We rent bench machines to small assembly shops, and lamp makers keep asking us for automatic glueing.
We want a desktop three-axis glue dispenser that they can hire by the month and that comes back fit for the next customer.

1. 600 machines a year, at no more than €2,900 each.
2. The usual work is a lamp housing of 35 × 22 × 12 mm, loaded eight at a time. Two housings are glued at once, and loading the next eight must not stop the glueing.
3. Needle travel: at least 350 mm across, 250 mm front to back and 90 mm up and down. Speed 300 mm/s on every axis. Return to a taught point within 0.1 mm.
4. Each loading place carries 8 kg. The lifting head carries 3 kg of the customer's own tools.
5. Bench space 850 mm wide, 700 deep and 850 high, hoses included, loose leads behind excepted. Two people must be able to lift it: 60 kg at most.
6. Mains 220 V, 50/60 Hz, through an IEC C14 inlet, 350 W at most. Shop air at 4 to 6 bar through 6 mm tube.
7. It takes 30 ml Luer-lock syringes and Luer-lock needles.
8. After an emergency stop, a power cut or loss of air, the glue must shut off and the head must stay up.
9. Users spill glue and program crashes. Drips must not reach the guides, and a run into the end of travel at full speed must do no damage.
10. Our fitters must be able to change a motor, sensor or air-valve coil with hand tools, without cutting a wire.
11. Our teach pendant (98 × 200 × 26 mm, nine-pin RS-232) needs a parking place on the machine.
12. The maker is a machine builder with machining, sheet metal, welding and printing, and suppliers of castings, mouldings, extrusions, coatings and automation parts.

# The design

**Loading eight while eight are glued**

Need 2 decides the layout. A single table stops whenever someone loads it. A travelling bridge over two fixed trays would pass over the operator's hands, and would drag columns, beam and lifting unit along. I choose a fixed gantry for X and Z over two tables, each with its own Y drive. That makes four slides, but one table can stand still at the front while the other works.

Each fixture has two rows of four nests at 53 mm pitch. The needles stand 106 mm apart, so they fill nests one and three, then two and four. The fixtures are 225 mm wide on 182 mm tables and overhang outward.

The base is 550 mm wide. Where the columns stand settles the X travel. The carriage is 92 mm long and has 25 mm of post and buffer at each end, 142 mm in all. With the columns inside the 5 mm cheeks, 474 mm would remain between them, and 332 mm of travel: too little. Outside the cheeks they leave 550 − 142 = 408 mm.

**One belt drive, four times**

The loads first. A loaded table with fixture and carriage is just over 10 kg; I count on 11. X carries about the same: lifting unit, head and 3 kg of tools. Z lifts about 2 kg of its own and 3 kg of tools, so 49 N.

A ball screw of 10 mm lead would have to turn at 1,800 rpm for 300 mm/s, where an open-loop stepper has little torque left. A 20-tooth, 3 mm pitch pulley moves 60 mm a turn and needs 300 rpm. It is also cheaper, and the price aim rules out servos and encoders. I use a NEMA 23 stepper of 1.2 N m. At the pulley's 9.55 mm radius it gives 125 N at most, and I count on half, 63 N, when running.

- Tables and X: 63 N / 11 kg = 5.7 m/s², so 300 mm/s is reached, or stopped, in about 8 mm. The home flag trips 9 mm before the buffer.
- Z: 63 − 49 leaves 14 N, or 2.8 m/s² before friction. This is the tightest axis.

A preload of 65 N keeps both runs of the belt taut at the running force. At the motor's peak the run round the idler can reach 125 N, so the idler pin carries 250 N, 7.5 mm above the root of its 4.98 mm seat: 1,875 N mm / 12.1 mm³ = 155 MPa. Stainless 303 yields at about 240 MPa, so it stands that, but not twice as much; fatigue at the seat's sharp root has still to be worked out. So the fitters set the preload by measure: they draw the motor back until the belt's free run, when plucked, sounds at 47 Hz on Y, 42 on X and 97 on Z. That is √(65 N / 0.037 kg/m) = 41.9 m/s, divided by twice the run of 450, 504 or 216 mm.

All guides are 15 mm miniature profile rails. X and Z have two rails and four blocks each. To save cost, each Y has one rail with two blocks. The two Y modules are identical, not mirrored, so the right fixture's centre lies 45.5 mm off its rail. There 80 N makes 3.6 N m, a couple of 240 N across the 15 mm rail, shared by two blocks rated 4.61 kN.

**Sections drawn through a die**

600 machines a year pay for extrusion dies but not for casting tools, so the long pieces are 6063 extrusions: columns, beam, Y bodies, covers, front profile, crossbar and chain track. A die gives hollow cells and screw ports for nothing, but only a constant section, so rail seats and motor openings are milled afterwards. The X beam and the Z body share one section, 92 × 78 mm.

The beam's top and bottom skins are 4 mm thick and 88 mm apart, which gives at least 1.2 million mm⁴. With 110 N at the middle of 550 mm it sags less than 0.01 mm. Twist from the overhanging head has to be measured.

The bed is 10 mm 6061 plate. Steel of that thickness would add 14 kg and take the machine past 60 kg. Cheeks are 5 mm laser-cut steel; tray and rear panel are 1.5 mm galvanised sheet, left bare so that earth lugs make contact. Carriages, yokes, clamps and valve blocks are milled from 6061 bar. The fixtures are phenolic laminate.

Dowels run from the bed's edge, clear through the cheek, into each column, so the cheek's holes do not set the gantry's position. Their 0.05 mm of play over 70 mm allows 0.7 mrad of lean.

Against drips, each slide has a closed cover and the carriage reaches round its edges. On Y the carriage's wings pass 1 mm below the cover's lips.

**Two valves that fail shut**

Each glue valve has a 4 mm needle on a 2 mm seat, a 16 mm double-acting piston and a spring. Shut, the spring gives 2.85 N/mm × 9 mm = 25.6 N. Glue at 6 bar lifts the needle with at most 12.6 mm² × 0.6 = 7.5 N, so the valve shuts without air. At 4 bar the piston lifts with 188 mm² × 0.4 = 75 N, against 30 N of spring when open.

One 5/2 solenoid valve serves both. With its coil off it sends air to the caps and holds the needles down; only current opens them. The price is that both needles always dispense together.

The Z motor has a spring-applied brake of 2 N m, or 209 N at the belt, against 49 N. I estimate 20 ms for it to close. In that time a free head would fall ½ × 9.81 × 0.02² = 2 mm, into the work, so capacitors on the board keep the Z driver holding meanwhile. The stop button's two contacts each hold one of two relays in series, which feed drivers, solenoid and brake.

**Leads, hoses and building order**

Y leads drop through the bed. X and Z leads rise inside the left column and run in the beam's rear cell; those for Z continue through a drag chain on top, with the three air hoses. Motors, brake, sensors and solenoid have plugs. Latching couplings lie behind the rear panel and a hatch in the beam.

Tray, electrics, cheeks and front profile are built first and wired from above. The bed comes in as a finished deck with both Y modules. Then follow left column, beam, right column, Z unit, head, air box and rear panel. On each slide the belt is clamped on the bench, and the idler is hung in its loop last.

**Against the brief**

- Price: not costed; parts and work must be summed against €2,900 before release. Belts, open-loop steppers, single Y rails, one solenoid and the shared beam section serve it.
- Eight housings, two at once, loading during work: met.
- Needle travel: met, 408, 305 and 106 mm between buffers. Above a fixture's top, 88 mm of the lift can be used.
- Speed: to be tested with full loads, Z first.
- Return within 0.1 mm: to be tested. A microstep is 60 / 6,400 = 0.009 mm, but without encoders a lost step shows only at the next homing.
- 8 kg a table: met on motor force and guides. 3 kg on the head: the guides carry it (49 N, 104 mm in front of the belt that lifts it, puts 111 N on blocks 46 mm apart, rated 4.61 kN), but only 14 N of running force is left for friction, so it is to be tested.
- Size: met, 758 mm wide, 624 deep, and about 740 high over the hoses. The pendant's spare cord lies on the bench behind, about 115 mm further back.
- Mass: estimated at 48 kg, and a piece-by-piece sum comes nearer 53; to be weighed.
- Supply: met. Drivers, coils, fan and logic take about 7.7 A × 24 V = 185 W. Even at 80% efficiency the supply draws 231 W of the 350 allowed.
- Syringes, needles and air tube: met.
- Glue shut and head held: met on forces; the seals' friction without air and the brake's timing are to be tested.
- Drips: to be tested.
- Crash: missed in one case, a head that runs down over a table or fixture; otherwise to be tested. A loaded table brings 0.5 J to its polyurethane buffer; I expect 2.7 mm of squeeze, with 5 mm between belt clamp and sensor.
- Service by plugs: met for motors, sensors and coil.
- Fit for the next customer: not shown. Two long screws open each valve, but cleaning out old glue between hires has to be tried.
- Pendant: open. The cradle on the right cheek is 74 mm wide inside and fits the grip as I drew it. The brief gives only the full 98 mm, so the buyer must confirm the grip's width, or the pocket must grow.

That case comes from the Z travel: as the head meets its lower buffer the needles are 2 mm above a bare table, and a full-speed crash can squeeze the buffer by as much. A fixture's top lies 20 mm above the table, so the needles strike it before the head meets its buffer. Before release, the valves, in the model that follows still clamped rigidly to the crossbar, must be able to give way upward against a spring until the lower buffer has stopped the head, even with a needle standing on a housing. That adds cost, and weight on Z, the tightest axis, and has to be tested for the return within 0.1 mm and in a full-speed run down onto a loaded fixture.

design.py (build123d, millimetres) builds the pieces and their assembly, and ends with product, the parts list, where each made piece names the folder of its shop programs. Part 1 of 4:

FILE: design.py
"""Desktop glue dispenser: a fixed gantry (X, Z) over two tables (Y1, Y2), with two pneumatic needle valves."""
import math
from contextlib import contextmanager

from build123d import *


LEFT, RIGHT, FRONT, BACK, DOWN, UP = (-1, 0, 0), (1, 0, 0), (0, -1, 0), (0, 1, 0), (0, 0, -1), (0, 0, 1)
ON, UNDER = (Align.CENTER, Align.CENTER, Align.MIN), (Align.CENTER, Align.CENTER, Align.MAX)
SIDES = (-1, 1)


def frame(origin, x, z):
    return Plane(origin, x_dir=x, z_dir=z).location


def facing(way, points):
    """Places on a face, each with its z axis pointing out of that face."""
    return [Plane(point, z_dir=way).location for point in points]


def grid(way, xs, ys, zs):
    return facing(way, [(x, y, z) for x in xs for y in ys for z in zs])


def pair(half, middle=0):
    return middle - half, middle + half


def sunk(places, depth):
    return [place * Pos(0, 0, -depth) for place in places]


def behind(places, depth):
    """The same places on the far face, pointing out of it."""
    return [place * Rot(180, 0, 0) for place in sunk(places, depth)]


def on(base, places):
    return [base * place for place in places]


def within(base, places):
    return on(base.inverse(), places)


# ---- Metric fasteners
PITCH = {3: 0.5, 4: 0.7, 5: 0.8, 6: 1, 8: 1, 10: 1}  # M8 and M10 are fine threads
CLEARANCE = {3: 3.4, 4: 4.5, 5: 5.5, 6: 6.6}  # ISO 273, medium
COUNTERBORE = {3: 6, 4: 8, 5: 10}
CAP_HEAD = {3: 5.5, 4: 7, 5: 8.5, 6: 10}  # ISO 4762
NUT = {3: (5.5, 2.4), 4: (7, 3.2)}  # ISO 4032: flats, height
LOCK_NUT_H, SPRING_WASHER_T, WASHER_T = {3: 4, 4: 5}, 0.9, 0.8  # ISO 10511; DIN 127 and ISO 7089, M4
CLINCH = {3: (4.2, 6.3, 1.5), 4: (5.4, 7.9, 2)}  # shank, body, height
COUNTERSINK = 2.24  # ISO 10642, times the thread
LEAD_IN = 0.3
EDGE_R = 0.4  # on the edges of profiles that a hand meets
PRESSED, SLIPPED = {4: 3.98, 5: 4.98, 6: 5.98}, {4: 4.05, 5: 5.05, 6: 6.05}  # reamers for ISO 2338 m6 pins
SHEET = 1.5  # all folded pieces; also their inner bend radius

# ---- Latching lead connectors of 3 mm pitch. The z axis of each place points out of the socket's mouth
CONNECTORS = {"Motor": (6.9, 6.9), "Sensor": (9.9, 3.9), "Coil": (3.9, 6.9)}  # width and height, for 4, 3 and 2 ways
SOCKET_L, HEADER_L, PLUG_NOSE, PLUG_BODY, SOCKET_WALL, CATCH_H, CATCH_Z = 16, 9, 6, 7, 0.7, 0.6, -3

# ---- Base
BASE_W, BASE_D, FOOT_H, DECK = 550, 570, 20, 130
CHEEK_T, SKIN_T = 5, 1
BED_T, BED_FRONT = 10, 50
INNER_W, BED_Z, BED_BACK, TRAY_TOP = BASE_W - 2 * CHEEK_T, DECK - SKIN_T - BED_T, BASE_D - SHEET, FOOT_H + SHEET
SLOPE, SLOPE_TOP, UNDERCUT_Z, NOSE_R, NOSE_WALL = 35, 42, 61, 8, 3
RISE = math.tan(math.radians(SLOPE))
NOSE_Y = -RISE * (DECK - RISE * SLOPE_TOP - UNDERCUT_Z) / (1 + RISE**2)  # the undercut stands square to the slope
NOSE = [(0, UNDERCUT_Z, 4), (NOSE_Y, DECK - RISE * (SLOPE_TOP - NOSE_Y), NOSE_R), (SLOPE_TOP, DECK, 6)]
NOSE_PORTS, NOSE_BOSS, NOSE_SILL = [(6, 59), (-9, 86), (44, 123)], 10, 28  # all metal stays 6 or more from the mains tabs
PANEL = Pos(0, SLOPE_TOP, DECK) * Rot(SLOPE, 0, 0) * Pos(0, -34, 0)
BUTTONS = [PANEL * Pos(x, 0, 0) for x in (-109, 83, 127, 230)]  # start left, purge, reset, start right
STOP = PANEL * Pos(172, 0, 0)
BUTTON_HOLE, STOP_HOLE, ROCKER_CUT, RELIEF_R = 19.2, 16.2, (30.4, 22.2), 1
ROCKER, FRONT_PORT = (frame((x, 0, 40), RIGHT, FRONT) for x in (-201, 196))
ROCKER_DEPTH, TAB, RECEPTACLE_L = 17, (0.8, 6.3, 9), 22  # tabs to IEC 61210
ROCKER_TABS = grid(DOWN, pair(5), pair(5.5), [-ROCKER_DEPTH])
DSUB_SCREWS = grid(UP, pair(12.5), [0], [0])  # DE-9, IEC 60807-3
PORT_POCKET = (40, 16, 5.5)  # it leaves a sheet's thickness of wall, so that a plug goes fully home
MEMBER, MEMBER_Y, FOOT_X = 20, (65, 537), 219
MEMBERS = [Pos(0, y, TRAY_TOP + MEMBER / 2) for y in MEMBER_Y]
FEET = grid(DOWN, pair(FOOT_X), MEMBER_Y, [FOOT_H])
FOOT_SEAT = 5.6
TRAY_SCREWS = grid(DOWN, (-245, 0, 245), MEMBER_Y, [FOOT_H])
BED_SCREW_Y = (80, 210, 330, 450, MEMBER_Y[1])
CHEEKS = [frame((x, 0, 0), BACK, RIGHT) for x in (-BASE_W / 2, INNER_W / 2)]
BED, TRAY = Pos(0, 0, BED_Z), Pos(0, 0, FOOT_H)
TRAY_LIP, ACCESS_HOLE = 20, 10


def bed_screws(side):
    return grid((side, 0, 0), [side * BASE_W / 2], BED_SCREW_Y, [BED_Z + BED_T / 2])


def member_screws(side):
    return grid((side, 0, 0), [side * BASE_W / 2], MEMBER_Y, [TRAY_TOP + MEMBER / 2])


def nose_screws(side):
    return facing((side, 0, 0), [(side * BASE_W / 2, y, z) for y, z in NOSE_PORTS])


# ---- Electrics in the base, and the rear panel
REAR = frame((0, BED_BACK, 0), LEFT, BACK)
INLET, FAN, REAR_PORT = (frame((x, BASE_D, 78), LEFT, BACK) for x in (-160, 15, 235))
INLET_CUT, INLET_SCREWS = (27.5, 32), grid(UP, pair(20), [0], [0])  # IEC 60320 C14
FAN_SIDE, FAN_T, FAN_SCREWS = 60, 25, grid(UP, pair(25), pair(25), [0])
REAR_TOP_SCREWS, REAR_LOW_SCREWS = (grid(BACK, (-240, -30, 60, 240), [BASE_D], [z]) for z in (BED_Z + 4, FOOT_H + 12))
CARRIER, CARRIER_EAR, SUPPLY_SIZE = Pos(-125, 195, TRAY_TOP), 16, (215, 115, 30)  # the supply comes out forward on its carrier
CARRIER_SCREWS = grid(UP, pair((SUPPLY_SIZE[0] + CARRIER_EAR) / 2), [0], [SHEET])
SUPPLY, SUPPLY_SCREWS = CARRIER * Pos(0, 0, SHEET), grid(DOWN, pair(75), pair(25), [0])
DRIVERS = {axis: Pos(124 * (k - 1.5), 420, TRAY_TOP) * Rot(0, 0, 180) for k, axis in enumerate(("x", "y1", "y2", "z"))}  # their terminals face the rear panel
DRIVER_SIZE, DRIVER_SCREWS = (118, 76, 34), grid(UP, pair(56), [0], [3])  # DM542: two open slots, 112 apart
STANDOFF_H, BOARD_SIZE, BOARD_HOLE_D = 10, (200, 130, 1.6), 3.2
BOARD = Pos(125, 190, FOOT_H + STANDOFF_H)
BOARD_HOLES = [(x, y) for x in (-95, 0, 95) for y in pair(60)]
PLUGS = {"supply": (-82, 56), "stop": (-16, -57), "port": (16, -57), "pendant": (34, -57), "valve": (-91, -7), "brake": (-91, -23), "fan": (-91, -42)}
for k, axis in enumerate(DRIVERS):
    PLUGS |= {f"power {axis}": (26 + 18 * k, 56), f"step {axis}": (17 + 20 * k, 8), f"home {axis}": (90, -9 - 12 * k), f"button {k + 1}": (-68 + 11 * k, -57)}
# Earth points lie on bare metal (the front profile's is masked in anodising); the x axis of each is the way of its first lug.
REAR_EARTH, FRONT_EARTH = frame((INLET.position.X, BED_BACK, 50), RIGHT, FRONT), frame((-136, 19, TRAY_TOP + NOSE_WALL), LEFT, UP)
TRAY_EARTHS = [frame((-205, 490, TRAY_TOP), BACK, UP), frame((-90, 124, TRAY_TOP), LEFT, UP)]
BED_EARTH, DECK_EARTH, LUG_T = frame((*tuple(TRAY_EARTHS[0].position)[:2], BED_Z), FRONT, DOWN), frame((-262, 145, DECK), BACK, UP), 0.8
P_CLIP_W, P_CLIP_T, MAINS_D, COILED_D = 10, 2.4, 5, 3
P_CLIPS, DECK_CLIP = [Pos(-261, y, TRAY_TOP) for y in (470, 370, 270)], Pos(DECK_EARTH.position) * Pos(0, 30, 0)  # for the mains lead, and the table's earth lead
P_CLIP_SCREW = Pos(10.5, 0, P_CLIP_T)

# ---- Belt drive, the same on all four axes
# Its frame: x from the motor toward the idler, y across, z up from the back of the profile's floor.
FLOOR, MOTOR_END, TENSION = 5, 32, 2
MOTOR_SIDE, MOTOR_L, MOTOR_PITCH, MOTOR_PILOT, MOTOR_FLANGE, SHAFT_D, SHAFT_L = 56.4, 56, 47.14, 38.1, 5, 8, 21  # NEMA 23
SHAFT_FLAT, BRAKE_L, MOTOR_LEAD = 3.5, 32, -45
MOTOR_SOCKET = frame(((MOTOR_SIDE + CONNECTORS["Motor"][1]) / 2, 0, MOTOR_LEAD), FRONT, UP)
BRAKE_SOCKETS = {kind: frame((MOTOR_SIDE / 2 + 8, y, MOTOR_LEAD - HEADER_L), BACK, DOWN) for kind, y in (("Motor", -8), ("Coil", 0))}
MOTOR_SCREWS = grid(DOWN, pair(MOTOR_PITCH / 2), pair(MOTOR_PITCH / 2), [-MOTOR_FLANGE])
YOKE_T, YOKE_BACK, YOKE_GAP, YOKE_WEB = 8, 30, 40, 16
PRONG_STEP, PRONG_T = 8, 6
BELT_PITCH, BELT_W, TEETH, BELT_Z, TOOTH_H = 3, 15, 20, 15, 1.15  # HTD 3M
PITCH_R = TEETH * BELT_PITCH / (2 * math.pi)
BELT_LAND, BELT_BACK = PITCH_R - 0.38, PITCH_R + 0.8
PULLEY_L, PULLEY_FLANGE = 19, 23
BEARING_BORE, BEARING_D, BEARING_W, BEARING_RING = 5, 11, 5, 6.9  # 685
BEARING_Z = (7.5, BELT_Z + PULLEY_L / 2 - BEARING_W)
CLIP_Z, PIN_PILOT = BEARING_Z[1] + BEARING_W + 0.1, 6
CLAMP_L, CLAMP_H, CLAMP_TOP, KEEPER_W, KEEPER_H, JAW_T = 46, 16, 23.5, 8.5, 11.5, 8.8
PAD_L, PAD_SQUEEZE, BELT_PLAY = 42, 0.15, 0.65  # the belt's ends slip in beside the loose pad; a set screw behind each end then presses it into the jaw
JAW = frame((0, BELT_LAND - JAW_T, CLAMP_TOP - CLAMP_H / 2), RIGHT, BACK)
BELT_PAD = frame((0, BELT_BACK - PAD_SQUEEZE, CLAMP_TOP - CLAMP_H / 2), RIGHT, BACK)
KEEPER = frame((0, BELT_BACK + BELT_PLAY, CLAMP_TOP - CLAMP_H / 2), RIGHT, BACK)
KEEPER_SCREWS, JAW_SCREWS = (grid(UP, pair(17), [y], [CLAMP_TOP]) for y in (KEEPER.position.Y + (KEEPER_W + SHEET) / 2, JAW.position.Y + 4))
PAD_RECESS, PAD_SCREWS = pair(PAD_L / 2 + 0.2), grid(UP, pair(11), [-0.5], [0])
GROOVE_D, GROOVE_DEPTH, JAW_GROOVES = 2, 1.3, [BELT_PITCH * k for k in range(-7, 8)]
FLAG_T, FLAG_W, FLAG_REACH = 1, 8, 40  # it trips the sensor 9 before the buffer; a loaded table brakes in 7.5
FLAG_SCREWS = grid(DOWN, pair(4), [0], [-FLAG_T])
BUFFER_D, BUFFER_H, BUFFER_PLATE, BUFFER_STUD, POST_STUD = 10, 10, 1.5, 6, 8
SENSOR_L, SENSOR_FOOT, SENSOR_GAP = 12, 3.5, 5  # from the jaw, as the buffer touches; a crash at full speed squeezes the buffer by 2.7
SENSOR_HOLE, HOME_PLUG = 8, (3.4, 6, 6)
SENSOR_SCREWS, SENSOR_LEAD = grid(UP, [-3], pair(4), [SENSOR_FOOT]), Pos(3, 0, 0)
RAIL_W, RAIL_H, RAIL_PITCH, RAIL_SINK, SHOULDER = 15, 10, 40, 4.5, 2.5  # miniature profile rail, size 15
BLOCK_L, BLOCK_W, BLOCK_H, BLOCK_GRIP = 42.1, 32, 16, 3.2
BLOCK_SCREWS = grid(UP, pair(10), pair(12.5), [BLOCK_H])


class Slide:
    """One axis in its own frame: where its drive, rails, blocks and home sensor lie.

    Each end of the carriage has a buffer on posts of the lengths given; the travel ends where it meets the wall that closes the profile."""

    def __init__(self, length, centres, drive_y, carriage_l, posts, buffer_at, pose, rail_l, rail_y, rail_z, block_x, home_at_motor):
        back, forth = (carriage_l / 2 + sum(stack) + BUFFER_H for stack in posts)
        near, far = back - MOTOR_END, length - MOTOR_END - forth
        self.centres, self.posts, self.rail_l, self.ends = centres, posts, rail_l, (pose - near, pose - far)
        self.post_seats = [frame((side * carriage_l / 2, *buffer_at), BACK, (side, 0, 0)) for side in SIDES]
        self.drive, self.carriage = Pos(0, drive_y, 0), Pos(pose, 0, 0)
        self.idler, self.clamp = self.drive * Pos(centres, 0, 0), self.drive * self.carriage
        self.rails = [Pos((near + far) / 2, y, rail_z) for y in rail_y]
        self.rail_screws = [rail * hole for rail in self.rails for hole in rail_holes(rail_l)]
        self.blocks = [Pos(x, y, rail_z) for x in pair(block_x) for y in rail_y]
        self.block_screws = [block * hole for block in self.blocks for hole in BLOCK_SCREWS]
        look = (CLAMP_L + SENSOR_L) / 2 + SENSOR_GAP
        self.sensor = Pos(near - look, drive_y, FLOOR) if home_at_motor else Pos(far + look, drive_y, FLOOR) * Rot(0, 0, 180)
        self.flag = frame(JAW.position, LEFT if home_at_motor else RIGHT, FRONT)
        self.jack = facing(LEFT, [(-MOTOR_END, drive_y, FLOOR + YOKE_T / 2)])


def rail_holes(length):
    count = int((length - 12) // RAIL_PITCH) + 1
    return [Pos(RAIL_PITCH * (k - (count - 1) / 2), 0, 0) for k in range(count)]


# ---- Y modules, tables and fixtures
Y_X, Y_BODY_W, Y_COVER_W, Y_H, Y_WALL_H, Y_END_T = 107, 98, 117, 30, 12, 6
Y_L, Y_WALL, Y_RAIL, Y_LIP, COVER_WALL = BASE_D - BED_FRONT - 2 * Y_END_T, 8, -24, 20, 2
Y_FRAMES = {name: frame((side * Y_X, BASE_D - Y_END_T - MOTOR_END, DECK), FRONT, UP) for name, side in zip(("y1", "y2"), SIDES)}
Y_CARRIAGE_L, Y_CARRIAGE_W, Y_CARRIAGE_TOP, Y_UPRIGHT, TABLE_Z = 88, 140, 27, 10, 35
Y = Slide(Y_L, centres=450, drive_y=12, carriage_l=Y_CARRIAGE_L, posts=([40, 15], [40]), buffer_at=(-45, 20), pose=276,
          rail_l=400, rail_y=[Y_RAIL], rail_z=FLOOR, block_x=22.5, home_at_motor=True)  # 300 of travel, 305 between the buffers
Y_BOLTS, Y_DOWELS = grid(UP, (90, 260, 430), (-7, 33), [FLOOR]), grid(UP, (130, 390), [-7], [FLOOR])
Y_ENDS = [frame((Y_L - MOTOR_END, 0, 0), BACK, RIGHT), frame((-MOTOR_END, 0, 0), FRONT, LEFT)]  # front, rear
Y_END_SCREWS, Y_COVER_SCREWS = grid(UP, pair(45), [8], [Y_END_T]), grid(UP, pair(54.5), [25.5], [Y_END_T])
TABLE_W, TABLE_D, TABLE_T, TABLE_GRID = 182, 180, 8, range(-75, 76, 25)
TABLE_SCREWS = grid(UP, pair((Y_CARRIAGE_W - Y_UPRIGHT) / 2), pair(37.5), [TABLE_T])
TABLE_ON_CARRIAGE = Pos(0, 0, TABLE_Z) * Rot(0, 0, 90)
FIXTURE_W, FIXTURE_T, NEST_PITCH, SLOT_W, SLOT_DEPTH, NEST_ROW = 225, 20, 53, 14.5, 7, 45
FIXTURE = Pos((FIXTURE_W - TABLE_W) / 2, 0, TABLE_T)  # flush with the table's inner edge
FIXTURE_SCREWS = grid(UP, (-25, 75), pair(75), [TABLE_T + FIXTURE_T])
FIXTURE_DOWELS = {5: Pos(-37.5, 0, TABLE_T), 6: Pos(62.5, 0, TABLE_T)}  # of two diameters, so that the fixture goes on one way only
FIXTURE_DOWEL_L, FIXTURE_DOWEL_PROUD = 10, 2.5  # too short for the fixture to cock on them
NEST_LEAD, NEST_SLOPE = 1.5, 30
NEST_LEAD_DEPTH = NEST_LEAD / math.tan(math.radians(NEST_SLOPE))
NEST_X = [NEST_PITCH * (k - 1.5) for k in range(4)]
WORK_W, WORK_D, WORK_H = 35, 22, 12

# ---- Gantry. The beam's section also makes the Z body; its heights are in the drive's frame.
COLUMN_W, COLUMN_D, COLUMN_TOP, CAP_T = 33, 90, 485, 3
COLUMN_Y, COLUMN_L = BASE_D - COLUMN_D, COLUMN_TOP - FOOT_H - 2 * CAP_T
COLUMN_INNER, COLUMN_OUTER, COLUMN_CELLS = 9, 5, ((5, 23), (27, 44), (48, 86))
COLUMNS = {side: Pos(side * BASE_W / 2, COLUMN_Y, FOOT_H + CAP_T) for side in SIDES}
GANTRY_DOWEL_Y, GANTRY_DOWEL_DEPTH = pair(35, COLUMN_Y + COLUMN_D / 2), 11  # from the bed's edge, clear through the cheek, into each column
BEAM_H, BEAM_Z = 92, 435
BEAM_BACK, BEAM_WALL, LEDGE, LEDGE_T, BEAM_LIP, BEAM_SLOT, BEAM_RAIL = -29, 4, 35, 6, 49, 34, 24.5
BEAM_PORTS, BEAM_DOWELS, BEAM_RIB, RIB_T = [(y, z) for y in pair(38) for z in (-19, 23)], [(y, 31) for y in pair(38)], 27, 12
WINDOW_W, WINDOW_END, PLUG_HOLE, KEY_HOLE = 58, 52, 12.5, 11
CARRIAGE_L, CARRIAGE_T, CARRIAGE_Z, ARM_GAP, ARM_TOP = 92, 8, LEDGE + BLOCK_H, 78, 75
CARRIAGE_RIB = (BLOCK_W / 2 - BEAM_RAIL, 0)  # it seats against the side of two blocks
COVER_W, COVER_Z, COVER_H, COVER_SCREW, X_COVER_L = 74, 61, 10, 21.5, 612
HEAD_X, Z_MOTOR_Z, Z_L, Z_CAP_T = 90, 550, 278, 8
X_FRAME = frame((BASE_W / 2 - MOTOR_END, BASE_D + BEAM_BACK, BEAM_Z), LEFT, FRONT)
Z_FRAME = frame((HEAD_X, BASE_D + 2 * BEAM_BACK - ARM_TOP, Z_MOTOR_Z), DOWN, FRONT)
GANTRY_GUIDE = dict(drive_y=-4, carriage_l=CARRIAGE_L, buffer_at=(-29, CARRIAGE_Z + CARRIAGE_T / 2), rail_y=pair(BEAM_RAIL), rail_z=LEDGE, block_x=23)
X = Slide(BASE_W, centres=504, posts=([15], [15]), pose=BASE_W / 2 - MOTOR_END - HEAD_X, rail_l=520, home_at_motor=False, **GANTRY_GUIDE)  # 400 of travel, 408 between the buffers
Z = Slide(Z_L, centres=216, posts=([40], [20]), pose=126, rail_l=210, home_at_motor=True, **GANTRY_GUIDE)  # 100 and 106; the needles stop 2 above a bare table
X_CARRIAGE_W, ARM_W, ARM_FOOT, ARM_STEM, ARM_RELIEF = 120, 19.5, 12, 10, 4.5
Z_BOLTS = grid(DOWN, pair(BEAM_RIB), pair(53), [CARRIAGE_Z])
X_DOWELS, Z_DOWELS = (facing(UP, [(side * x, side * y, ARM_TOP) for side in SIDES]) for x, y in ((BEAM_RIB, 44), (8, 46)))  # they square the Z body and the head plate
ARM = Pos(0, JAW.position.Y + ARM_W / 2, CLAMP_TOP)
ARM_SCREWS = grid(RIGHT, [CARRIAGE_L / 2 + ARM_STEM], pair(4, ARM.position.Y), [CARRIAGE_Z + CARRIAGE_T / 2])
X_COVER, Z_COVER = X_FRAME * Pos(BASE_W / 2 - MOTOR_END, 0, COVER_Z), Z_FRAME * Pos(Z_L / 2 - MOTOR_END, 0, COVER_Z)
X_COVER_SCREWS, Z_COVER_SCREWS = (grid(UP, pair(half), pair(COVER_SCREW), [COVER_H]) for half in (299, (Z_L + Z_CAP_T) / 2))
Z_CAPS = [frame((-MOTOR_END, 0, 0), FRONT, LEFT), frame((Z_L - MOTOR_END, 0, 0), BACK, RIGHT)]  # top, bottom
Z_CAP_SCREWS = facing(UP, [(y, z, Z_CAP_T) for y, z in BEAM_PORTS])
WAY_D, LOW_WAY, HIGH_WAY, BOX_WAY = 18, (540, 80), (555, 425), (538, 435)  # cable ways in the left column (y, z)
Z_HOOD_L, Z_HOOD_H, Z_HOOD_BACK = 64, 78, -90
Z_HOOD = Pos(Z_HOOD_L / 2 - MOTOR_END, 0, Z_HOOD_BACK - SHEET)
Z_HOOD_SCREWS = [place for side in SIDES for place in grid((0, side, 0), (-12, 22), [side * (BEAM_H / 2 + SHEET)], [BEAM_PORTS[0][1]])]
X_HOOD_SIZE, X_POST = (104, 80), 30
X_HOOD, X_POSTS = Pos(18, 0, BEAM_BACK - X_POST - SHEET), grid(DOWN, [59], pair(BEAM_RIB), [BEAM_BACK])
HATCH_L, HATCH_W, HATCH_LID = 125, 40, (132, 66)  # over the plugs of the beam's and the chain's leads
HATCH = frame((BASE_W - MOTOR_END - HATCH_LID[0] / 2 - 0.5, 0, BEAM_BACK), RIGHT, DOWN)
HATCH_SCREWS = grid(UP, pair(45), pair(BEAM_RIB), [SHEET])


def column_bolts(side):
    return grid((-side, 0, 0), [side * INNER_W / 2], (COLUMN_Y + 14, COLUMN_Y + 76), (54, 104))


def gantry_dowels(side):
    return grid((side, 0, 0), [side * INNER_W / 2], GANTRY_DOWEL_Y, [BED_Z + BED_T / 2])


def beam_joint(side, points):
    """Places on a column's inner wall, seen from its hollow, in line with the beam's ports or dowels."""
    return facing((side, 0, 0), [(side * (BASE_W / 2 + COLUMN_INNER), BASE_D + BEAM_BACK - z, BEAM_Z + y) for y, z in points])


def cap_screws(side, way):
    return grid(way, [side * (BASE_W + COLUMN_INNER) / 2], (COLUMN_Y + 10, COLUMN_Y + 46), [COLUMN_TOP if way == UP else FOOT_H])  # in front of the drag chain


# ---- Drag chain
LINK, CHAIN_H, CHAIN_W, CHAIN_Y, CHAIN_START, LOW_LINKS, BEND_LINKS, HIGH_LINKS = 20, 20, 42, 551.5, -200, 21, 5, 5
CHAIN_R, CHAIN_WALL = LINK / 2 / math.sin(math.pi / 2 / BEND_LINKS), 2.5
CHAIN = Pos(CHAIN_START, CHAIN_Y, COLUMN_TOP + CHAIN_H / 2)
CHAIN_END = Pos(LINK * (LOW_LINKS - HIGH_LINKS), 0, 2 * CHAIN_R)
CHAIN_SCREWS = grid(UP, (-16, -6), [0], [CHAIN_WALL - CHAIN_H / 2])
TRACK_W, TRACK_T = 45, COLUMN_TOP - BEAM_Z - BEAM_H // 2  # the chain rolls on a track, level with the right column's cap
CHAIN_WAY = CHAIN * Pos(1.5 * LINK, -4, -CHAIN_H / 2 - TRACK_T)
TRACK, TRACK_ENDS = Pos(0, CHAIN_Y, COLUMN_TOP - TRACK_T / 2), (CHAIN_START - LINK - 2, BASE_W / 2 - 0.5)
TRACK_SCREWS = grid(UP, (-80, 60, 250), [-4], [TRACK_T / 2])
BRACKET_W = 40
BRACKET = frame(((CHAIN * CHAIN_END).position.X - 4, Z_FRAME.position.Y - Z_HOOD_BACK + SHEET, CHAIN.position.Z + 2 * CHAIN_R - CHAIN_H / 2), LEFT, DOWN)
BRACKET_SCREWS = grid(BACK, (-10, 0), [SHEET], [13])

# ---- Head
PLATE_W, PLATE_H, PLATE_T, PLATE_TOP = 104, 195, 8, 476
PLATE = frame((HEAD_X, Z_FRAME.position.Y - ARM_TOP, PLATE_TOP), RIGHT, FRONT)  # origin: the middle of its top back edge
PLATE_SCREWS = grid(UP, pair(38), pair(46), [ARM_TOP + PLATE_T])
TOOL_HOLES = {5: [(x, -5 - 22 * k) for x in (-21, 46) for k in range(4)] + [(x, y) for half, ys in ((33.5, (-103, -132, -162)), (31, (-114, -152))) for x in pair(half) for y in ys],
              4: [(-35, -17), (-23, -17)] + [(x, y) for x in (-19, -10, 10, 19) for y in (-160, -168)]}
BAR_L, BAR_H, BAR_D, BAR_LIP = 320, 24, 18, 3
BAR = Pos(HEAD_X, PLATE.position.Y - PLATE_T - BAR_D / 2, PLATE_TOP - PLATE_H)
BAR_SCREWS = grid(BACK, (-40, 0, 40), [BAR_D / 2 + PLATE_T], [16])
BAR_HOLE = facing(FRONT, [(78, -BAR_D / 2, 14)])
HOLDER_T, VALVE_W, VALVE_MIDDLE, VALVE_DROP = 6, 24, -6, 10
VALVES = [BAR * Pos(x, -BAR_D / 2 - HOLDER_T - VALVE_W / 2, -VALVE_DROP) for x in pair(NEST_PITCH, VALVE_MIDDLE)]
BODY_H, CYLINDER_H, VALVE_CAP_H, FEED_Z, FEED_REACH = 34, 32, 20, 19, 28
BORE, BORE_DEPTH, STEM, LIFT, PISTON_Z, PISTON_H, CHAMBER, ORIFICE = 16, 16, 4, 1.5, 51, 7, 6, 2
CAP_Z, SPRING_ROOM, SPRING_POCKET, TIE_SINK, STEM_GUIDE = BODY_H + CYLINDER_H, 10, 10, 9, 4.1
STEM_SEAT, CAP_SEAT, OUTLET_SEAT = (6.5, 2), (17.6, 1.3), (14.2, 1.2)  # seats (diameter, depth) for O-rings 4 x 1.5, 16 x 1 and 11 x 1.5
BORE_LEAD, BORE_SLOPE = 1.2, 15  # length and angle of the lead-in for the piston's O-ring (ISO 3601-2); tumbling rounds its edges
BORE_MOUTH = BORE + 2 * BORE_LEAD * math.tan(math.radians(BORE_SLOPE))
GLUE_SEAL, GLUE_SEAL_Z = (7, 2.5), FEED_Z + 4  # a PTFE lip seal closes the chamber just over the feed, so the stem's guide stays dry
PILOT_D, PILOT_Z = 10, GLUE_SEAL_Z + GLUE_SEAL[1]  # the body's bore centres the cylinder's nose, which holds washer and seal down
CYLINDER_NOSE = (PILOT_D - 0.03, BODY_H - PILOT_Z - WASHER_T - 0.1)
TIE_POINTS = [(-8, -8), (8, 8)]
AIR_PORTS = grid(BACK, [0], [VALVE_W / 2], (44, 72))  # opens, shuts
HOLDER_WEB, HOLDER_FRONT, LEVELLING = 3, 1, 3  # slots in the side web: both needles are set down on one plate and locked there
HOLDER_SCREWS = grid(LEFT, [-VALVE_W / 2 - HOLDER_WEB], [7], (14, 25))
HOLDER_CLAMP = facing(DOWN, [(0, VALVE_W / 2 + HOLDER_T + BAR_D / 2, VALVE_DROP - HOLDER_T)])
OUTLET_HEX, NECK_D, HEX_END, NECK_END, OUTLET_TOP, CHAMBER_END = 16, 11, -13, -26, 10, 0
LUER_D, LUER_L, LUER_TAPER, LUER_PROUD, LOCK_D, LOCK_BORE = 4, 9, 0.06, 2.1, 7.8, 8  # Luer lock, ISO 80369-7
DRILL_POINT = 1 / math.tan(math.radians(59))
SEAT_Z = CHAMBER_END - (CHAMBER - ORIFICE) / 2 * DRILL_POINT
SYRINGE, SYRINGE_D, SYRINGE_BORE, SYRINGE_L = Pos(0, -FEED_REACH, 58), 25, 22.6, 100

# ---- Air
BOX_W, BOX_H, BOX_TOP = 74, 206, 482
BOX_RIGHT = -BASE_W / 2 - COLUMN_W
BOX = frame((BOX_RIGHT, COLUMN_Y + COLUMN_D / 2, BOX_TOP - BOX_H / 2), UP, LEFT)
LID = BOX * frame((0, 0, BOX_W), RIGHT, DOWN)
BOX_SCREWS = grid(UP, pair(80), pair(31), [SHEET])
LID_SCREWS = [place for side in SIDES for place in grid((side, 0, 0), [side * BOX_H / 2], pair(30), [BOX_W - 9])]
GAUGE, BOX_PLUG, REGULATOR = (frame((BOX_RIGHT - BOX_W / 2, COLUMN_Y, z), RIGHT, FRONT) for z in (428, 378.5, 329))
GAUGE_D, REGULATOR_NECK, BULKHEAD_D = 40, 30, 12
BULKHEADS = facing(UP, [(-359, 520, BOX_TOP), (-330, 520, BOX_TOP), (-330, 544, BOX_TOP)]) + facing(DOWN, [(-328, 550, BOX_TOP - BOX_H)])
SOLENOID = frame((BOX_RIGHT - BOX_W / 2, BASE_D - SHEET, 375), UP, FRONT)
SOLENOID_T, SOLENOID_SCREWS = 18, grid(DOWN, pair(16), [0], [-SHEET])
SOLENOID_PORTS = [frame((9.5, -13.5, 9), RIGHT, FRONT), frame((-9.5, -13.5, 9), (1, 0, 2), FRONT), frame((0, 13.5, 9), (-1, 0, 2), BACK)]  # A, B, P: ports 4, 2, 1 of ISO 11727; at rest P feeds B
SOLENOID_SOCKET = frame((60, 2, SOLENOID_T - 0.5 + CONNECTORS["Coil"][1] / 2), RIGHT, FRONT)
REGULATOR_PORTS = facing(BACK, [(x, 18, -27) for x in pair(8)]) + facing(DOWN, [(10, 0, -36)]) + [frame((-10, 0, -36), BACK, DOWN)]  # out, gauge, in, line through
GAUGE_PORT = frame((0, 0, -30), FRONT, DOWN)
PORT_SEAT = (7.4, 0.8)  # under the shoulder of each M5 fitting, for its O-ring 5 x 1
FITTING_H, ELBOW_H, ELBOW_REACH, HAND_VALVE_L, BRANCH_L, BRANCH_Y = 17, 12, 18.5, 48, 36, 6.5
HAND_VALVE = Pos(75, 420, 670) * Rot(0, -60, 0)
BRANCHES = [Pos(120, 390, 724) * Rot(0, 0, -72) * Rot(0, 18, 0) * Rot(22, 0, 0), Pos(63, 411, 619) * Rot(0, -22, 0) * Rot(90, 0, 0), Pos(64, 428, 622) * Rot(0, -4, 0) * Rot(90, 0, 0)]
HAND_VALVE_VENT, VENT_D = frame((0, -4, -11.5), RIGHT, FRONT), 6
HOSE_TIES, TIE_BORE, TIE_W = [frame((-270, 550, 546), BACK, (3, 0, -2)), Pos(26, 438, Z_MOTOR_Z + MOTOR_END + Z_CAP_T)], 13, 2.5
TIE_SCREW = Pos(21, 0, 1.5)  # the second tie has an eye, which is screwed to the Z top cap
VALVE_ELBOW_LEAN = 22

# ---- Leads to the axes. They part at couplings inside the rear opening and behind the beam's hatch, and are plugged in at both ends
LEADS = {"motor": ("Motor", 5, "black rubber"), "home": ("Sensor", 2.5, "grey plastic"), "brake": ("Coil", 3, "black rubber"), "valve": ("Coil", 3, "black rubber")}
BUNDLE = {"motor x": (2.6, 0), "motor z": (-2.6, 0), "brake": (-2.2, -4.3), "home z": (2.2, -4.3), "valve": (-2.2, 4.3), "home x": (2.2, 4.3)}  # side by side in the left column
BASE_COUPLINGS = {lead: frame((-232 + 3.2 * dy, 499, LOW_WAY[1] + 3.2 * dz), LEFT, BACK) for lead, (dy, dz) in BUNDLE.items()}
BASE_COUPLINGS |= {f"home {axis}": frame((base * Y.sensor * SENSOR_LEAD).position + Vector(42, 0, -35), FRONT, LEFT) for axis, base in Y_FRAMES.items()}
BEAM_COUPLINGS = {lead: frame((-212, HIGH_WAY[0], 419 + 10 * k), UP, RIGHT) * Rot(0, 0, 180) for k, lead in enumerate(list(BUNDLE)[:4])}

# ---- Pendant
PENDANT_W, PENDANT_H, GRIP_W, PENDANT_T = 98, 200, 74, 26
PENDANT = frame((327, 400, 22), RIGHT, FRONT)  # origin: the middle of the lower edge of its face
SCREEN, SCREEN_Y = (71, 48), 157
KEY_ROWS, KEY_COLUMNS, KEY_W, WIDE_KEY_W, KEY_H = range(110, 31, -13), (-21, -7, 7, 21), 12, 18, 10
CRADLE, CRADLE_POCKET, CRADLE_DEPTH, CRADLE_WALL = Pos(PENDANT.position) * Pos(0, PENDANT_T / 2, 0), (GRIP_W, PENDANT_T + 2), 50, 4  # too deep for the pendant to roll out
CRADLE_SCREWS = grid(LEFT, [INNER_W / 2], pair(11, CRADLE.position.Y), [46])
KEY_ROOM, CRADLE_SILL = 58, 17  # the cradle's walls stay clear of the lowest keys


# ======== Features, used inside BuildSketch and BuildPart

def outline(points, mode=Mode.ADD):
    """A closed outline through (x, y) or (x, y, corner radius)."""
    if sum(a[0] * b[1] - a[1] * b[0] for a, b in zip(points, [*points[1:], points[0]])) < 0:
        points = points[::-1]
    face = Face(Wire.make_polygon([point[:2] for point in points]))
    for x, y, radius in (point for point in points if len(point) == 3):
        face = face.fillet_2d(radius, [face.vertices().sort_by_distance((x, y, 0))[0]])
    add(face, mode=mode)


def both_sides(half):
    return half + [(-x, *rest) for x, *rest in reversed(half)]


def rectangle(xs, ys, radius=0, mode=Mode.ADD):
    (x0, x1), (y0, y1) = xs, ys
    outline([(x, y, radius) if radius else (x, y) for x, y in ((x0, y0), (x1, y0), (x1, y1), (x0, y1))], mode)


def block(xs, ys, zs, mode=Mode.ADD):
    with Locations(tuple(sum(span) / 2 for span in (xs, ys, zs))):
        Box(*(abs(high - low) for low, high in (xs, ys, zs)), mode=mode)


def disc(d, low, high, mode=Mode.ADD):
    with Locations((0, 0, low)):
        Cylinder(d / 2, high - low, align=ON, mode=mode)


def hexagon(flats, low, high, mode=Mode.ADD):
    with BuildSketch(Plane.XY.offset(low)) as section:
        RegularPolygon(flats / 2, 6, major_radius=False)
    extrude(section.sketch, amount=high - low, mode=mode)


def turned(points, mode=Mode.ADD):
    """Revolves an outline of (radius, z) about z."""
    with BuildSketch(Plane.XZ) as section:
        outline(points)
    revolve(section.sketch, Axis.Z, mode=mode)


def holes(places, d, depth):
    with Locations(*places):
        Cylinder(d / 2, depth, align=UNDER, mode=Mode.SUBTRACT)


def countersinks(places, d, mouth):
    with Locations(*places):
        Cone(d / 2, mouth / 2, (mouth - d) / 2, align=UNDER, mode=Mode.SUBTRACT)


def reamed(places, d, depth):
    holes(places, d, depth)
    countersinks(places, d, d + 2 * LEAD_IN)


def tapped(places, m, depth, blind=False):
    holes(places, m, depth)
    if blind:
        holes(places, m - PITCH[m], depth + 3 * PITCH[m])


def clearance(places, m, depth, counterbore=0, countersunk=False):
    holes(places, CLEARANCE[m], depth)
    if counterbore:
        holes(places, COUNTERBORE[m], counterbore)
    if countersunk:
        countersinks(places, CLEARANCE[m], COUNTERSINK * m)


def folded(xs, ys, flanges):
    """A sheet on z = 0, to its outside sizes. Each flange is (side, height) or (side, height, from, to), and is folded up square."""
    bend = 2 * SHEET
    bent = {flange[0] for flange in flanges}
    flat = [(span[0] + bend * (low in bent), span[1] - bend * (high in bent)) for span, low, high in ((xs, LEFT, RIGHT), (ys, FRONT, BACK))]
    block(*flat, (0, SHEET))
    for side, height, *span in flanges:
        across = 0 if side[0] else 1
        edge, whole = flat[across][side[across] > 0], flat[1 - across]
        start, end = span or whole
        middle = (start + end) / 2
        root = Plane((middle, edge, 0) if across else (edge, middle, 0), x_dir=side, z_dir=Vector(side).cross(Vector(UP)))
        with BuildSketch(root) as section:
            with Locations((0, bend)):
                Circle(bend)
                Circle(SHEET, mode=Mode.SUBTRACT)
            rectangle((0, bend), (0, bend), mode=Mode.INTERSECT)
            rectangle((SHEET, bend), (bend, height))
        extrude(section.sketch, amount=(end - start) / 2, both=True)


def pan(length, width, height):
    """A sheet with all four sides folded up; the corners stay open."""
    folded(pair(length / 2), pair(width / 2), [(side, height) for side in (LEFT, RIGHT, FRONT, BACK)])
    for side in SIDES:  # the flanges reach on into the corners
        block(pair(length / 2), (side * (width / 2 - SHEET), side * width / 2), (3 * SHEET, height))
        block((side * (length / 2 - SHEET), side * length / 2), pair(width / 2 - SHEET - 0.5), (3 * SHEET, height))


def corner_reliefs(size):
    return grid(UP, *(pair(side / 2 - 0.6 * RELIEF_R) for side in size), [0])


def cut_out(place, depth, size, milled=False):
    """A rectangular panel hole; a milled one has its corners relieved by a drill."""
    with BuildSketch(Plane(place)) as section:
        Rectangle(*size)
        if milled:
            with Locations(*corner_reliefs(size)):
                Circle(RELIEF_R)
    extrude(section.sketch, amount=-depth, mode=Mode.SUBTRACT)


def dsub_cut_out(place, depth):
    with BuildSketch(Plane(place)) as section:
        outline(both_sides([(8.3, -5.2, 2.5), (10, 5.2, 2.5)]))
    extrude(section.sketch, amount=-depth, mode=Mode.SUBTRACT)
    holes(on(place, DSUB_SCREWS), 3.1, depth)


def plug_nose(kind, play=0, mode=Mode.ADD):
    """The nose of a lead's plug, with its key."""
    half_w, half_h = (side / 2 for side in CONNECTORS[kind])
    block(pair(half_w - SOCKET_WALL + play), pair(half_h - SOCKET_WALL + play), (-PLUG_NOSE, 0), mode)
    block(pair(0.5 + play), (-half_h + 0.1 - play, 0), (-PLUG_NOSE, 0), mode)


def lead_socket(kind, place, length=HEADER_L):
    half_w, half_h = (side / 2 for side in CONNECTORS[kind])
    with Locations(place):
        block(pair(half_w), pair(half_h), (-length, 0))
        block(pair(1), (half_h, half_h + CATCH_H), (CATCH_Z, -1))
        plug_nose(kind, 0.03, Mode.SUBTRACT)


def motor_pilot():
    with BuildSketch() as oblong:
        SlotCenterToCenter(2 * TENSION, MOTOR_PILOT + 0.1)
    return oblong.sketch


def drive_seats(slide):
    """What the floor of every axis profile gets: the motor's oblong and screw holes, the idler's seat, the sensor's threads and cable hole."""
    extrude(slide.drive * motor_pilot(), amount=FLOOR, mode=Mode.SUBTRACT)
    holes(on(slide.drive, sunk(MOTOR_SCREWS, MOTOR_FLANGE)), 4 + 2 * TENSION, FLOOR)
    reamed([slide.idler * Pos(0, 0, FLOOR)], PIN_PILOT, FLOOR)
    tapped(on(slide.sensor, sunk(SENSOR_SCREWS, SENSOR_FOOT)), 3, FLOOR)
    holes([slide.sensor * SENSOR_LEAD], SENSOR_HOLE, FLOOR)


# ======== Base

def front_section():
    with BuildSketch() as section:
        outline([(0, TRAY_TOP), *NOSE, (2 * BED_FRONT, DECK), (2 * BED_FRONT, TRAY_TOP)])
        offset(amount=-NOSE_WALL, mode=Mode.SUBTRACT)
        rectangle((BED_FRONT, 2 * BED_FRONT), (0, DECK), mode=Mode.SUBTRACT)
        rectangle((NOSE_SILL, BED_FRONT), (0, UNDERCUT_Z), mode=Mode.SUBTRACT)
        with Locations(*NOSE_PORTS):
            Circle(NOSE_BOSS / 2)
            Circle((4 - PITCH[4]) / 2, mode=Mode.SUBTRACT)
    return section.sketch


def port_pocket():
    with BuildSketch(Plane(FRONT_PORT).offset(-SHEET)) as plan:
        RectangleRounded(*PORT_POCKET)
    return plan.sketch


def make_front_profile():
    with BuildPart() as profile:
        extrude(Plane.YZ * front_section(), amount=INNER_W / 2, both=True)
        holes(BUTTONS, BUTTON_HOLE, NOSE_WALL)
        holes([STOP], STOP_HOLE, NOSE_WALL)
        cut_out(ROCKER, NOSE_WALL, ROCKER_CUT, milled=True)
        extrude(port_pocket(), amount=-NOSE_WALL, mode=Mode.SUBTRACT)
        dsub_cut_out(FRONT_PORT, SHEET)
        clearance(behind([FRONT_EARTH], NOSE_WALL), 4, NOSE_WALL, countersunk=True)
        for side in SIDES:
            tapped(sunk(nose_screws(side), CHEEK_T), 4, 14)
    return profile.part


def make_cheek():
    with BuildPart() as cheek:
        with BuildSketch():
            outline([(0, FOOT_H, 1), *NOSE, (BASE_D, DECK, 1), (BASE_D, FOOT_H, 1)])
            with Locations(LOW_WAY):
                Circle(WAY_D / 2 + 0.5, mode=Mode.SUBTRACT)
        extrude(amount=CHEEK_T)
        clearance(within(CHEEKS[1], bed_screws(1) + member_screws(1) + CRADLE_SCREWS + sunk(gantry_dowels(1), -CHEEK_T)), 5, CHEEK_T)
        clearance(within(CHEEKS[1], nose_screws(1)), 4, CHEEK_T)
        clearance(within(CHEEKS[1], column_bolts(1)), 6, CHEEK_T)
    return cheek.part


def motor_openings():
    with BuildSketch() as plan:
        for motor in ((module * Y.drive).position for module in Y_FRAMES.values()):
            rectangle(pair(31, motor.X), (motor.Y - 36, BASE_D + 10), 5)
    return plan.sketch


def deck_outline():
    """Bed and skin, with the openings for the Y motors, idler nuts and sensor leads."""
    with BuildSketch() as plan:
        rectangle(pair(INNER_W / 2), (BED_FRONT, BED_BACK), 1)
        add(motor_openings(), mode=Mode.SUBTRACT)
        for module in Y_FRAMES.values():
            for place, d in ((Y.idler, 16), (Y.sensor * SENSOR_LEAD, 10)):
                with Locations(tuple((module * place).position)[:2]):
                    Circle(d / 2, mode=Mode.SUBTRACT)
    return plan.sketch


def deck_places(places, z):
    return facing(UP, [(*tuple((module * place).position)[:2], z) for module in Y_FRAMES.values() for place in places])


DECK_FIXINGS = [DECK_EARTH, *sunk([DECK_CLIP * P_CLIP_SCREW], P_CLIP_T)]


def make_bed():
    with BuildPart() as bed:
        extrude(deck_outline(), amount=BED_T)
        tapped(deck_places(Y_BOLTS, BED_T), 5, BED_T)
        reamed(deck_places(Y_DOWELS, BED_T), PRESSED[6], BED_T)
        reamed(within(BED, gantry_dowels(-1) + gantry_dowels(1)), PRESSED[5], GANTRY_DOWEL_DEPTH + 2)
        tapped(within(BED, sunk(DECK_FIXINGS, SKIN_T) + [BED_EARTH]), 4, BED_T)
        tapped(within(BED, sunk(bed_screws(-1) + bed_screws(1), CHEEK_T)), 5, 13, blind=True)
        tapped(within(BED, sunk(REAR_TOP_SCREWS, SHEET)), 4, 10, blind=True)
    return bed.part


def make_deck_skin():
    with BuildPart() as skin:
        extrude(deck_outline(), amount=SKIN_T)
        clearance(deck_places(Y_BOLTS + Y_DOWELS, SKIN_T), 6, SKIN_T)
        clearance(within(Pos(0, 0, DECK - SKIN_T), DECK_FIXINGS), 4, SKIN_T)
    return skin.part


def make_cross_member():
    with BuildPart() as member:
        Box(INNER_W, MEMBER, MEMBER)
        tapped(within(MEMBERS[0], sunk([member_screws(side)[0] for side in SIDES], CHEEK_T)), 5, 13, blind=True)
        tapped(within(MEMBERS[0], sunk(FEET[::2], SHEET)), 6, MEMBER)
        tapped(within(MEMBERS[0], sunk(TRAY_SCREWS[::2], SHEET)), 4, 10, blind=True)
    return member.part


TRAY_FIXINGS = [driver * screw for driver in DRIVERS.values() for screw in DRIVER_SCREWS] + [clip * P_CLIP_SCREW for clip in P_CLIPS] + on(CARRIER, CARRIER_SCREWS)
TRAY_NUTS = facing(DOWN, [(screw.position.X, screw.position.Y, FOOT_H) for screw in TRAY_FIXINGS])
STANDOFFS = [BOARD * Pos(x, y, -STANDOFF_H) for x, y in BOARD_HOLES]


def make_tray():
    with BuildPart() as tray:
        between = (MEMBER_Y[0] + MEMBER, COLUMN_Y - 10)
        folded(pair(INNER_W / 2 - 0.5), (0, BED_BACK), [(LEFT, TRAY_LIP, *between), (RIGHT, TRAY_LIP, *between), (BACK, TRAY_LIP)])
        with BuildSketch():  # air intake
            with Locations((0, 97)):
                with GridLocations(14, 1, 30, 1):
                    SlotOverall(32, 4, rotation=90)
        extrude(amount=SHEET, mode=Mode.SUBTRACT)
        clearance(within(TRAY, FEET), 6, SHEET)
        clearance(within(TRAY, TRAY_SCREWS + TRAY_EARTHS), 4, SHEET)
        holes(within(TRAY, on(CARRIER, sunk(SUPPLY_SCREWS, -SHEET))), ACCESS_HOLE, SHEET)  # for the heads of the supply's screws
        holes(deck_places(on(Y.drive, MOTOR_SCREWS), SHEET), ACCESS_HOLE, SHEET)  # a key reaches the screws of the Y motors
        holes(within(TRAY, TRAY_NUTS + sunk(REAR_LOW_SCREWS, SHEET)), CLINCH[4][0], SHEET)
        holes(within(TRAY, sunk(STANDOFFS, -SHEET)), CLINCH[3][0], SHEET)
    return tray.part


def make_supply_carrier():
    with BuildPart() as carrier:
        with BuildSketch():
            RectangleRounded(SUPPLY_SIZE[0] + 2 * CARRIER_EAR, SUPPLY_SIZE[1], 5)
        extrude(amount=SHEET)
        clearance(SUPPLY_SCREWS + CARRIER_SCREWS, 4, SHEET)
    return carrier.part

def fan_grille():
    with BuildSketch(Plane(within(REAR, [FAN])[0])) as grille:
        for x in range(-24, 25, 6):
            with Locations((x, 0)):
                SlotOverall(round(2 * math.sqrt(28**2 - x**2)), 4, rotation=90)
    return grille.sketch


def make_rear_panel():
    inlet, fan, port = within(REAR, [INLET, FAN, REAR_PORT])
    with BuildPart() as panel:
        with BuildSketch():
            rectangle(pair(INNER_W / 2 - 0.5), (FOOT_H, DECK - 0.5), 1.5)
        extrude(amount=SHEET)
        extrude(fan_grille(), amount=-SHEET, mode=Mode.SUBTRACT)
        cut_out(inlet, SHEET, INLET_CUT)
        dsub_cut_out(port, SHEET)
        clearance(on(inlet, INLET_SCREWS), 3, SHEET)
        clearance(on(fan, FAN_SCREWS) + within(REAR, REAR_TOP_SCREWS + REAR_LOW_SCREWS + [REAR_EARTH]), 4, SHEET)
    return panel.part


def cradle_pocket():
    with BuildSketch() as plan:
        RectangleRounded(*CRADLE_POCKET, 5.5)
    return plan.sketch


def make_pendant_cradle():
    end, half = (side / 2 + CRADLE_WALL for side in CRADLE_POCKET)
    cheek = BASE_W / 2 - CRADLE.position.X
    with BuildPart() as cradle:
        with BuildSketch(Plane.XY.offset(-CRADLE_WALL)):
            outline([(cheek, -half), (end, -half, 6), (end, half, 6), (cheek, half)])
            rectangle(pair(8), (-PENDANT_T, 8), 6.5, Mode.SUBTRACT)  # the cord drops in from the front
        extrude(amount=CRADLE_WALL + CRADLE_DEPTH)
        extrude(cradle_pocket(), amount=CRADLE_DEPTH, mode=Mode.SUBTRACT)
        block(pair(KEY_ROOM / 2), pair(half), (CRADLE_SILL, CRADLE_DEPTH), Mode.SUBTRACT)
        tapped(within(CRADLE, sunk(CRADLE_SCREWS, CHEEK_T)), 5, 8.5, blind=True)
    return cradle.part


# ======== Belt drive

def yoke_fork():
    with BuildSketch() as plan:
        rectangle((YOKE_WEB - YOKE_BACK, YOKE_BACK + 10), pair(YOKE_GAP / 2), 6)
    return plan.sketch


def make_motor_yoke():
    with BuildPart() as yoke:
        with BuildSketch():
            rectangle((-YOKE_BACK, YOKE_BACK), pair(MOTOR_SIDE / 2), 2)
            add(yoke_fork(), mode=Mode.SUBTRACT)
        extrude(amount=YOKE_T)
        block((PRONG_STEP, YOKE_BACK), pair(MOTOR_SIDE / 2), (PRONG_T, YOKE_T), Mode.SUBTRACT)
        tapped(sunk(MOTOR_SCREWS, MOTOR_FLANGE), 4, YOKE_T)
        tapped(facing(LEFT, [(-YOKE_BACK, 0, YOKE_T / 2)]), 4, YOKE_WEB)
    return yoke.part


def make_belt_keeper():
    """The pad lies captive between its lips, which also keep the belt's teeth in the jaw."""
    with BuildPart() as keeper:
        block(pair(CLAMP_L / 2), (-CLAMP_H / 2, KEEPER_H - CLAMP_H / 2), (0, KEEPER_W))
        block(PAD_RECESS, pair(CLAMP_H / 2), (0, SHEET), Mode.SUBTRACT)
        tapped(sunk(PAD_SCREWS, -KEEPER_W), 4, KEEPER_W)
        tapped(within(KEEPER, KEEPER_SCREWS), 4, KEEPER_H)
    return keeper.part


def make_belt_pad():
    with BuildPart() as pad:
        with BuildSketch():
            RectangleRounded(PAD_L, CLAMP_H, 1)
        extrude(amount=SHEET)
    return pad.part


def make_belt_jaw():
    with BuildPart() as jaw:
        with BuildSketch(Plane.XZ):
            rectangle(pair(CLAMP_L / 2), (0, JAW_T))
            with Locations(*[(x, JAW_T) for x in JAW_GROOVES]):
                SlotOverall(2 * GROOVE_DEPTH, GROOVE_D, rotation=90, mode=Mode.SUBTRACT)
        extrude(amount=CLAMP_H / 2, both=True)
        tapped(within(JAW, JAW_SCREWS), 4, 10, blind=True)
        tapped(sunk(FLAG_SCREWS, FLAG_T), 3, 5, blind=True)
    return jaw.part


ARM_H = CARRIAGE_Z + CARRIAGE_T - CLAMP_TOP


def make_belt_arm():
    """It is screwed to the carriage's end: with two screws out, the carriage is pushed aside and the belt clamp lies open."""
    end = CARRIAGE_L / 2 + ARM_STEM
    with BuildPart() as arm:
        with BuildSketch(Plane.XZ):
            rectangle((-CLAMP_L / 2, end), (0, ARM_FOOT))
            rectangle((CARRIAGE_L / 2, end), (0, ARM_H))
            rectangle((CLAMP_L / 2, end), (0, ARM_RELIEF), mode=Mode.SUBTRACT)  # passes over the idler
        extrude(amount=ARM_W / 2, both=True)
        clearance(within(ARM, sunk(KEEPER_SCREWS + JAW_SCREWS, -ARM_FOOT)), 4, ARM_FOOT)
        clearance(within(ARM, ARM_SCREWS), 4, ARM_STEM)
    return arm.part


def make_home_flag():
    with BuildPart() as flag:
        with BuildSketch():
            rectangle((-9, FLAG_REACH), pair(FLAG_W / 2), 1)
        extrude(amount=FLAG_T)
        clearance(sunk(FLAG_SCREWS, FLAG_T), 3, FLAG_T)
    return flag.part


PIN_LOW, PIN_TOP, PIN_COLLAR, PIN_RELIEF, CLIP_GROOVE = -8, 26.5, 10, (3.8, -1.1, 0.5), (4, CLIP_Z, CLIP_Z + 0.75)  # grooves: diameter, from, to
PIN_SEAT = BEARING_BORE - 0.02  # the inner rings slide on, with retaining compound
PIN_SOCKET, PIN_DRILLED = (2.54, PIN_TOP - 3.5, PIN_TOP), (2.5, 5)  # a 2.5 hexagon key holds the pin while its nut is turned
PIN_OUTLINE = [(1.9, PIN_LOW), (2.5, PIN_LOW + 0.6), (2.5, PIN_RELIEF[2]), (PIN_PILOT / 2 - LEAD_IN, PIN_RELIEF[2]), (PIN_PILOT / 2 - 0.02, PIN_RELIEF[2] + LEAD_IN),
               (PIN_PILOT / 2 - 0.02, FLOOR), (PIN_COLLAR / 2, FLOOR), (PIN_COLLAR / 2, BEARING_Z[0] - 0.5), (3.3, BEARING_Z[0] - 0.5), (3.3, BEARING_Z[0]),
               (PIN_SEAT / 2, BEARING_Z[0]), (PIN_SEAT / 2, PIN_TOP - LEAD_IN), (PIN_SEAT / 2 - LEAD_IN, PIN_TOP)]


def groove(d, low, high):
    turned([(d / 2, low), (d, low), (d, high), (d / 2, high)], Mode.SUBTRACT)


def make_idler_pin():
    with BuildPart() as pin:
        turned([(0, PIN_LOW), *PIN_OUTLINE, (0, PIN_TOP)])
        groove(*PIN_RELIEF)
        groove(*CLIP_GROOVE)  # DIN 6799, size 4
        holes([Pos(0, 0, PIN_TOP)], *PIN_DRILLED)
        hexagon(*PIN_SOCKET, Mode.SUBTRACT)
    return pin.part


# ======== Y modules

def y_body_section():
    inner = Y_BODY_W / 2 - Y_WALL
    with BuildSketch() as section:
        outline(both_sides([(Y_BODY_W / 2, 0, 0.5), (Y_BODY_W / 2, Y_WALL_H, 1), (inner, Y_WALL_H, 1), (inner, FLOOR)]))
        rectangle((-inner, Y_RAIL - RAIL_W / 2), (FLOOR, FLOOR + SHOULDER))
    return section.sketch


def make_y_body():
    with BuildPart() as body:
        extrude(Plane.YZ.offset(-MOTOR_END) * y_body_section(), amount=Y_L)
        drive_seats(Y)
        tapped(Y.rail_screws, 3, FLOOR)
        clearance(Y_BOLTS, 5, FLOOR, countersunk=True)
        reamed(Y_DOWELS, SLIPPED[6], FLOOR)
        for end in Y_ENDS:
            tapped(on(end, sunk(Y_END_SCREWS, Y_END_T)), 4, 10, blind=True)
    return body.part


def y_cover_section():
    half, boss = Y_COVER_W / 2, 7.5
    with BuildSketch() as section:
        outline(both_sides([(half, Y_H, 2), (half, Y_LIP, 0.5), (half - COVER_WALL, Y_LIP, 0.5), (half - COVER_WALL, Y_H - 8), (half - boss, Y_H - 8, 1), (half - boss, Y_H - COVER_WALL, 0.5)]))
    return section.sketch


def make_y_cover():
    with BuildPart() as cover:
        extrude(Plane.YZ.offset(-MOTOR_END) * y_cover_section(), amount=Y_L)
        for end in Y_ENDS:
            tapped(on(end, sunk(Y_COVER_SCREWS, Y_END_T)), 3, 8, blind=True)
    return cover.part


def y_end_plate():
    with BuildSketch() as plan:
        outline(both_sides([(Y_BODY_W / 2, 0), (Y_BODY_W / 2, Y_WALL_H, 3.5), (Y_COVER_W / 2, Y_WALL_H, 3), (Y_COVER_W / 2, Y_H, 2)]))
    extrude(plan.sketch, amount=Y_END_T)
    clearance(Y_END_SCREWS, 4, Y_END_T)
    clearance(Y_COVER_SCREWS, 3, Y_END_T)


def make_y_front_plate():
    with BuildPart() as plate:
        y_end_plate()
    return plate.part


def make_y_rear_plate():
    with BuildPart() as plate:
        y_end_plate()
        clearance(within(Y_ENDS[1], sunk(Y.jack, -Y_END_T)), 4, Y_END_T)
    return plate.part


Y_WING = (Y_WALL_H + 1, Y_LIP - 1)
Y_SADDLE, Y_TUNNEL, Y_HUMP = (Y_RAIL - BLOCK_W / 2, 42), (-1, 33), 50


def make_y_carriage():
    half, seat = Y_CARRIAGE_W / 2, FLOOR + BLOCK_H
    with BuildPart() as carriage:
        with BuildSketch(Plane.YZ):
            outline(both_sides([(half, Y_WING[0]), (half, TABLE_Z), (half - Y_UPRIGHT, TABLE_Z), (half - Y_UPRIGHT, Y_WING[1]), (Y_HUMP, Y_WING[1]), (Y_HUMP, Y_CARRIAGE_TOP)]))
            rectangle(Y_SADDLE, (0, seat), mode=Mode.SUBTRACT)  # its left wall locates the blocks
            rectangle(Y_TUNNEL, (0, CLAMP_TOP), mode=Mode.SUBTRACT)
        extrude(amount=Y_CARRIAGE_L / 2, both=True)
        clearance(sunk(Y.block_screws, seat - Y_CARRIAGE_TOP), 3, Y_CARRIAGE_TOP - seat, counterbore=BLOCK_GRIP)
        clearance(on(Y.drive, sunk(KEEPER_SCREWS + JAW_SCREWS, CLAMP_TOP - Y_CARRIAGE_TOP)), 4, Y_CARRIAGE_TOP - CLAMP_TOP, countersunk=True)
        holes(facing(BACK, [(x, half, z) for x, _, z in (screw.position for screw in on(KEEPER, PAD_SCREWS))]), 3, half - Y_SADDLE[1])  # the key reaches the clamp's set screws
        tapped(on(TABLE_ON_CARRIAGE, sunk(TABLE_SCREWS, TABLE_T)) + Y.post_seats, 4, 10, blind=True)
    return carriage.part


def make_table():
    with BuildPart() as table:
        with BuildSketch():
            RectangleRounded(TABLE_W, TABLE_D, 3)
        extrude(amount=TABLE_T)
        tapped(grid(UP, TABLE_GRID, TABLE_GRID, [TABLE_T]), 4, TABLE_T)
        clearance(TABLE_SCREWS, 4, TABLE_T, counterbore=4.5)
        for d, place in FIXTURE_DOWELS.items():
            reamed([place], PRESSED[d], TABLE_T)
    return table.part


def nests():
    with BuildSketch() as plan:
        with GridLocations(NEST_PITCH, 2 * NEST_ROW, len(NEST_X), 2):
            RectangleRounded(WORK_W + 0.4, WORK_D + 0.4, 4.2)
    return plan.sketch


def slot_leads():
    """The slots' rims are chamfered like the nests', to just short of their ends."""
    with BuildSketch() as plan:
        with GridLocations(NEST_PITCH, 1, len(NEST_X), 1):
            RectangleRounded(SLOT_W, TABLE_D - 4, 3)
    return plan.sketch


def make_fixture():
    with BuildPart() as fixture:
        with BuildSketch():
            RectangleRounded(FIXTURE_W, TABLE_D, 4)
        extrude(amount=FIXTURE_T)
        with BuildSketch(Plane.XY.offset(FIXTURE_T)):
            with GridLocations(NEST_PITCH, 1, len(NEST_X), 1):
                Rectangle(SLOT_W, TABLE_D)
            add(nests())
        extrude(amount=-SLOT_DEPTH, mode=Mode.SUBTRACT)
        for rims in (nests(), slot_leads()):
            extrude(Pos(0, 0, FIXTURE_T - NEST_LEAD_DEPTH) * rims, amount=NEST_LEAD_DEPTH, taper=-NEST_SLOPE, mode=Mode.SUBTRACT)
        clearance(within(FIXTURE, FIXTURE_SCREWS), 4, FIXTURE_T, counterbore=7)
        for d, place in FIXTURE_DOWELS.items():
            reamed(within(FIXTURE, behind([place], 0)), SLIPPED[d], 6)
    return fixture.part


# ======== Gantry

def column_section(side):
    with BuildSketch() as section:
        rectangle((0, side * COLUMN_W), (0, COLUMN_D), 1.5)
        for cell in COLUMN_CELLS:
            rectangle((side * COLUMN_INNER, side * (COLUMN_W - COLUMN_OUTER)), cell, 1, Mode.SUBTRACT)
    return section.sketch
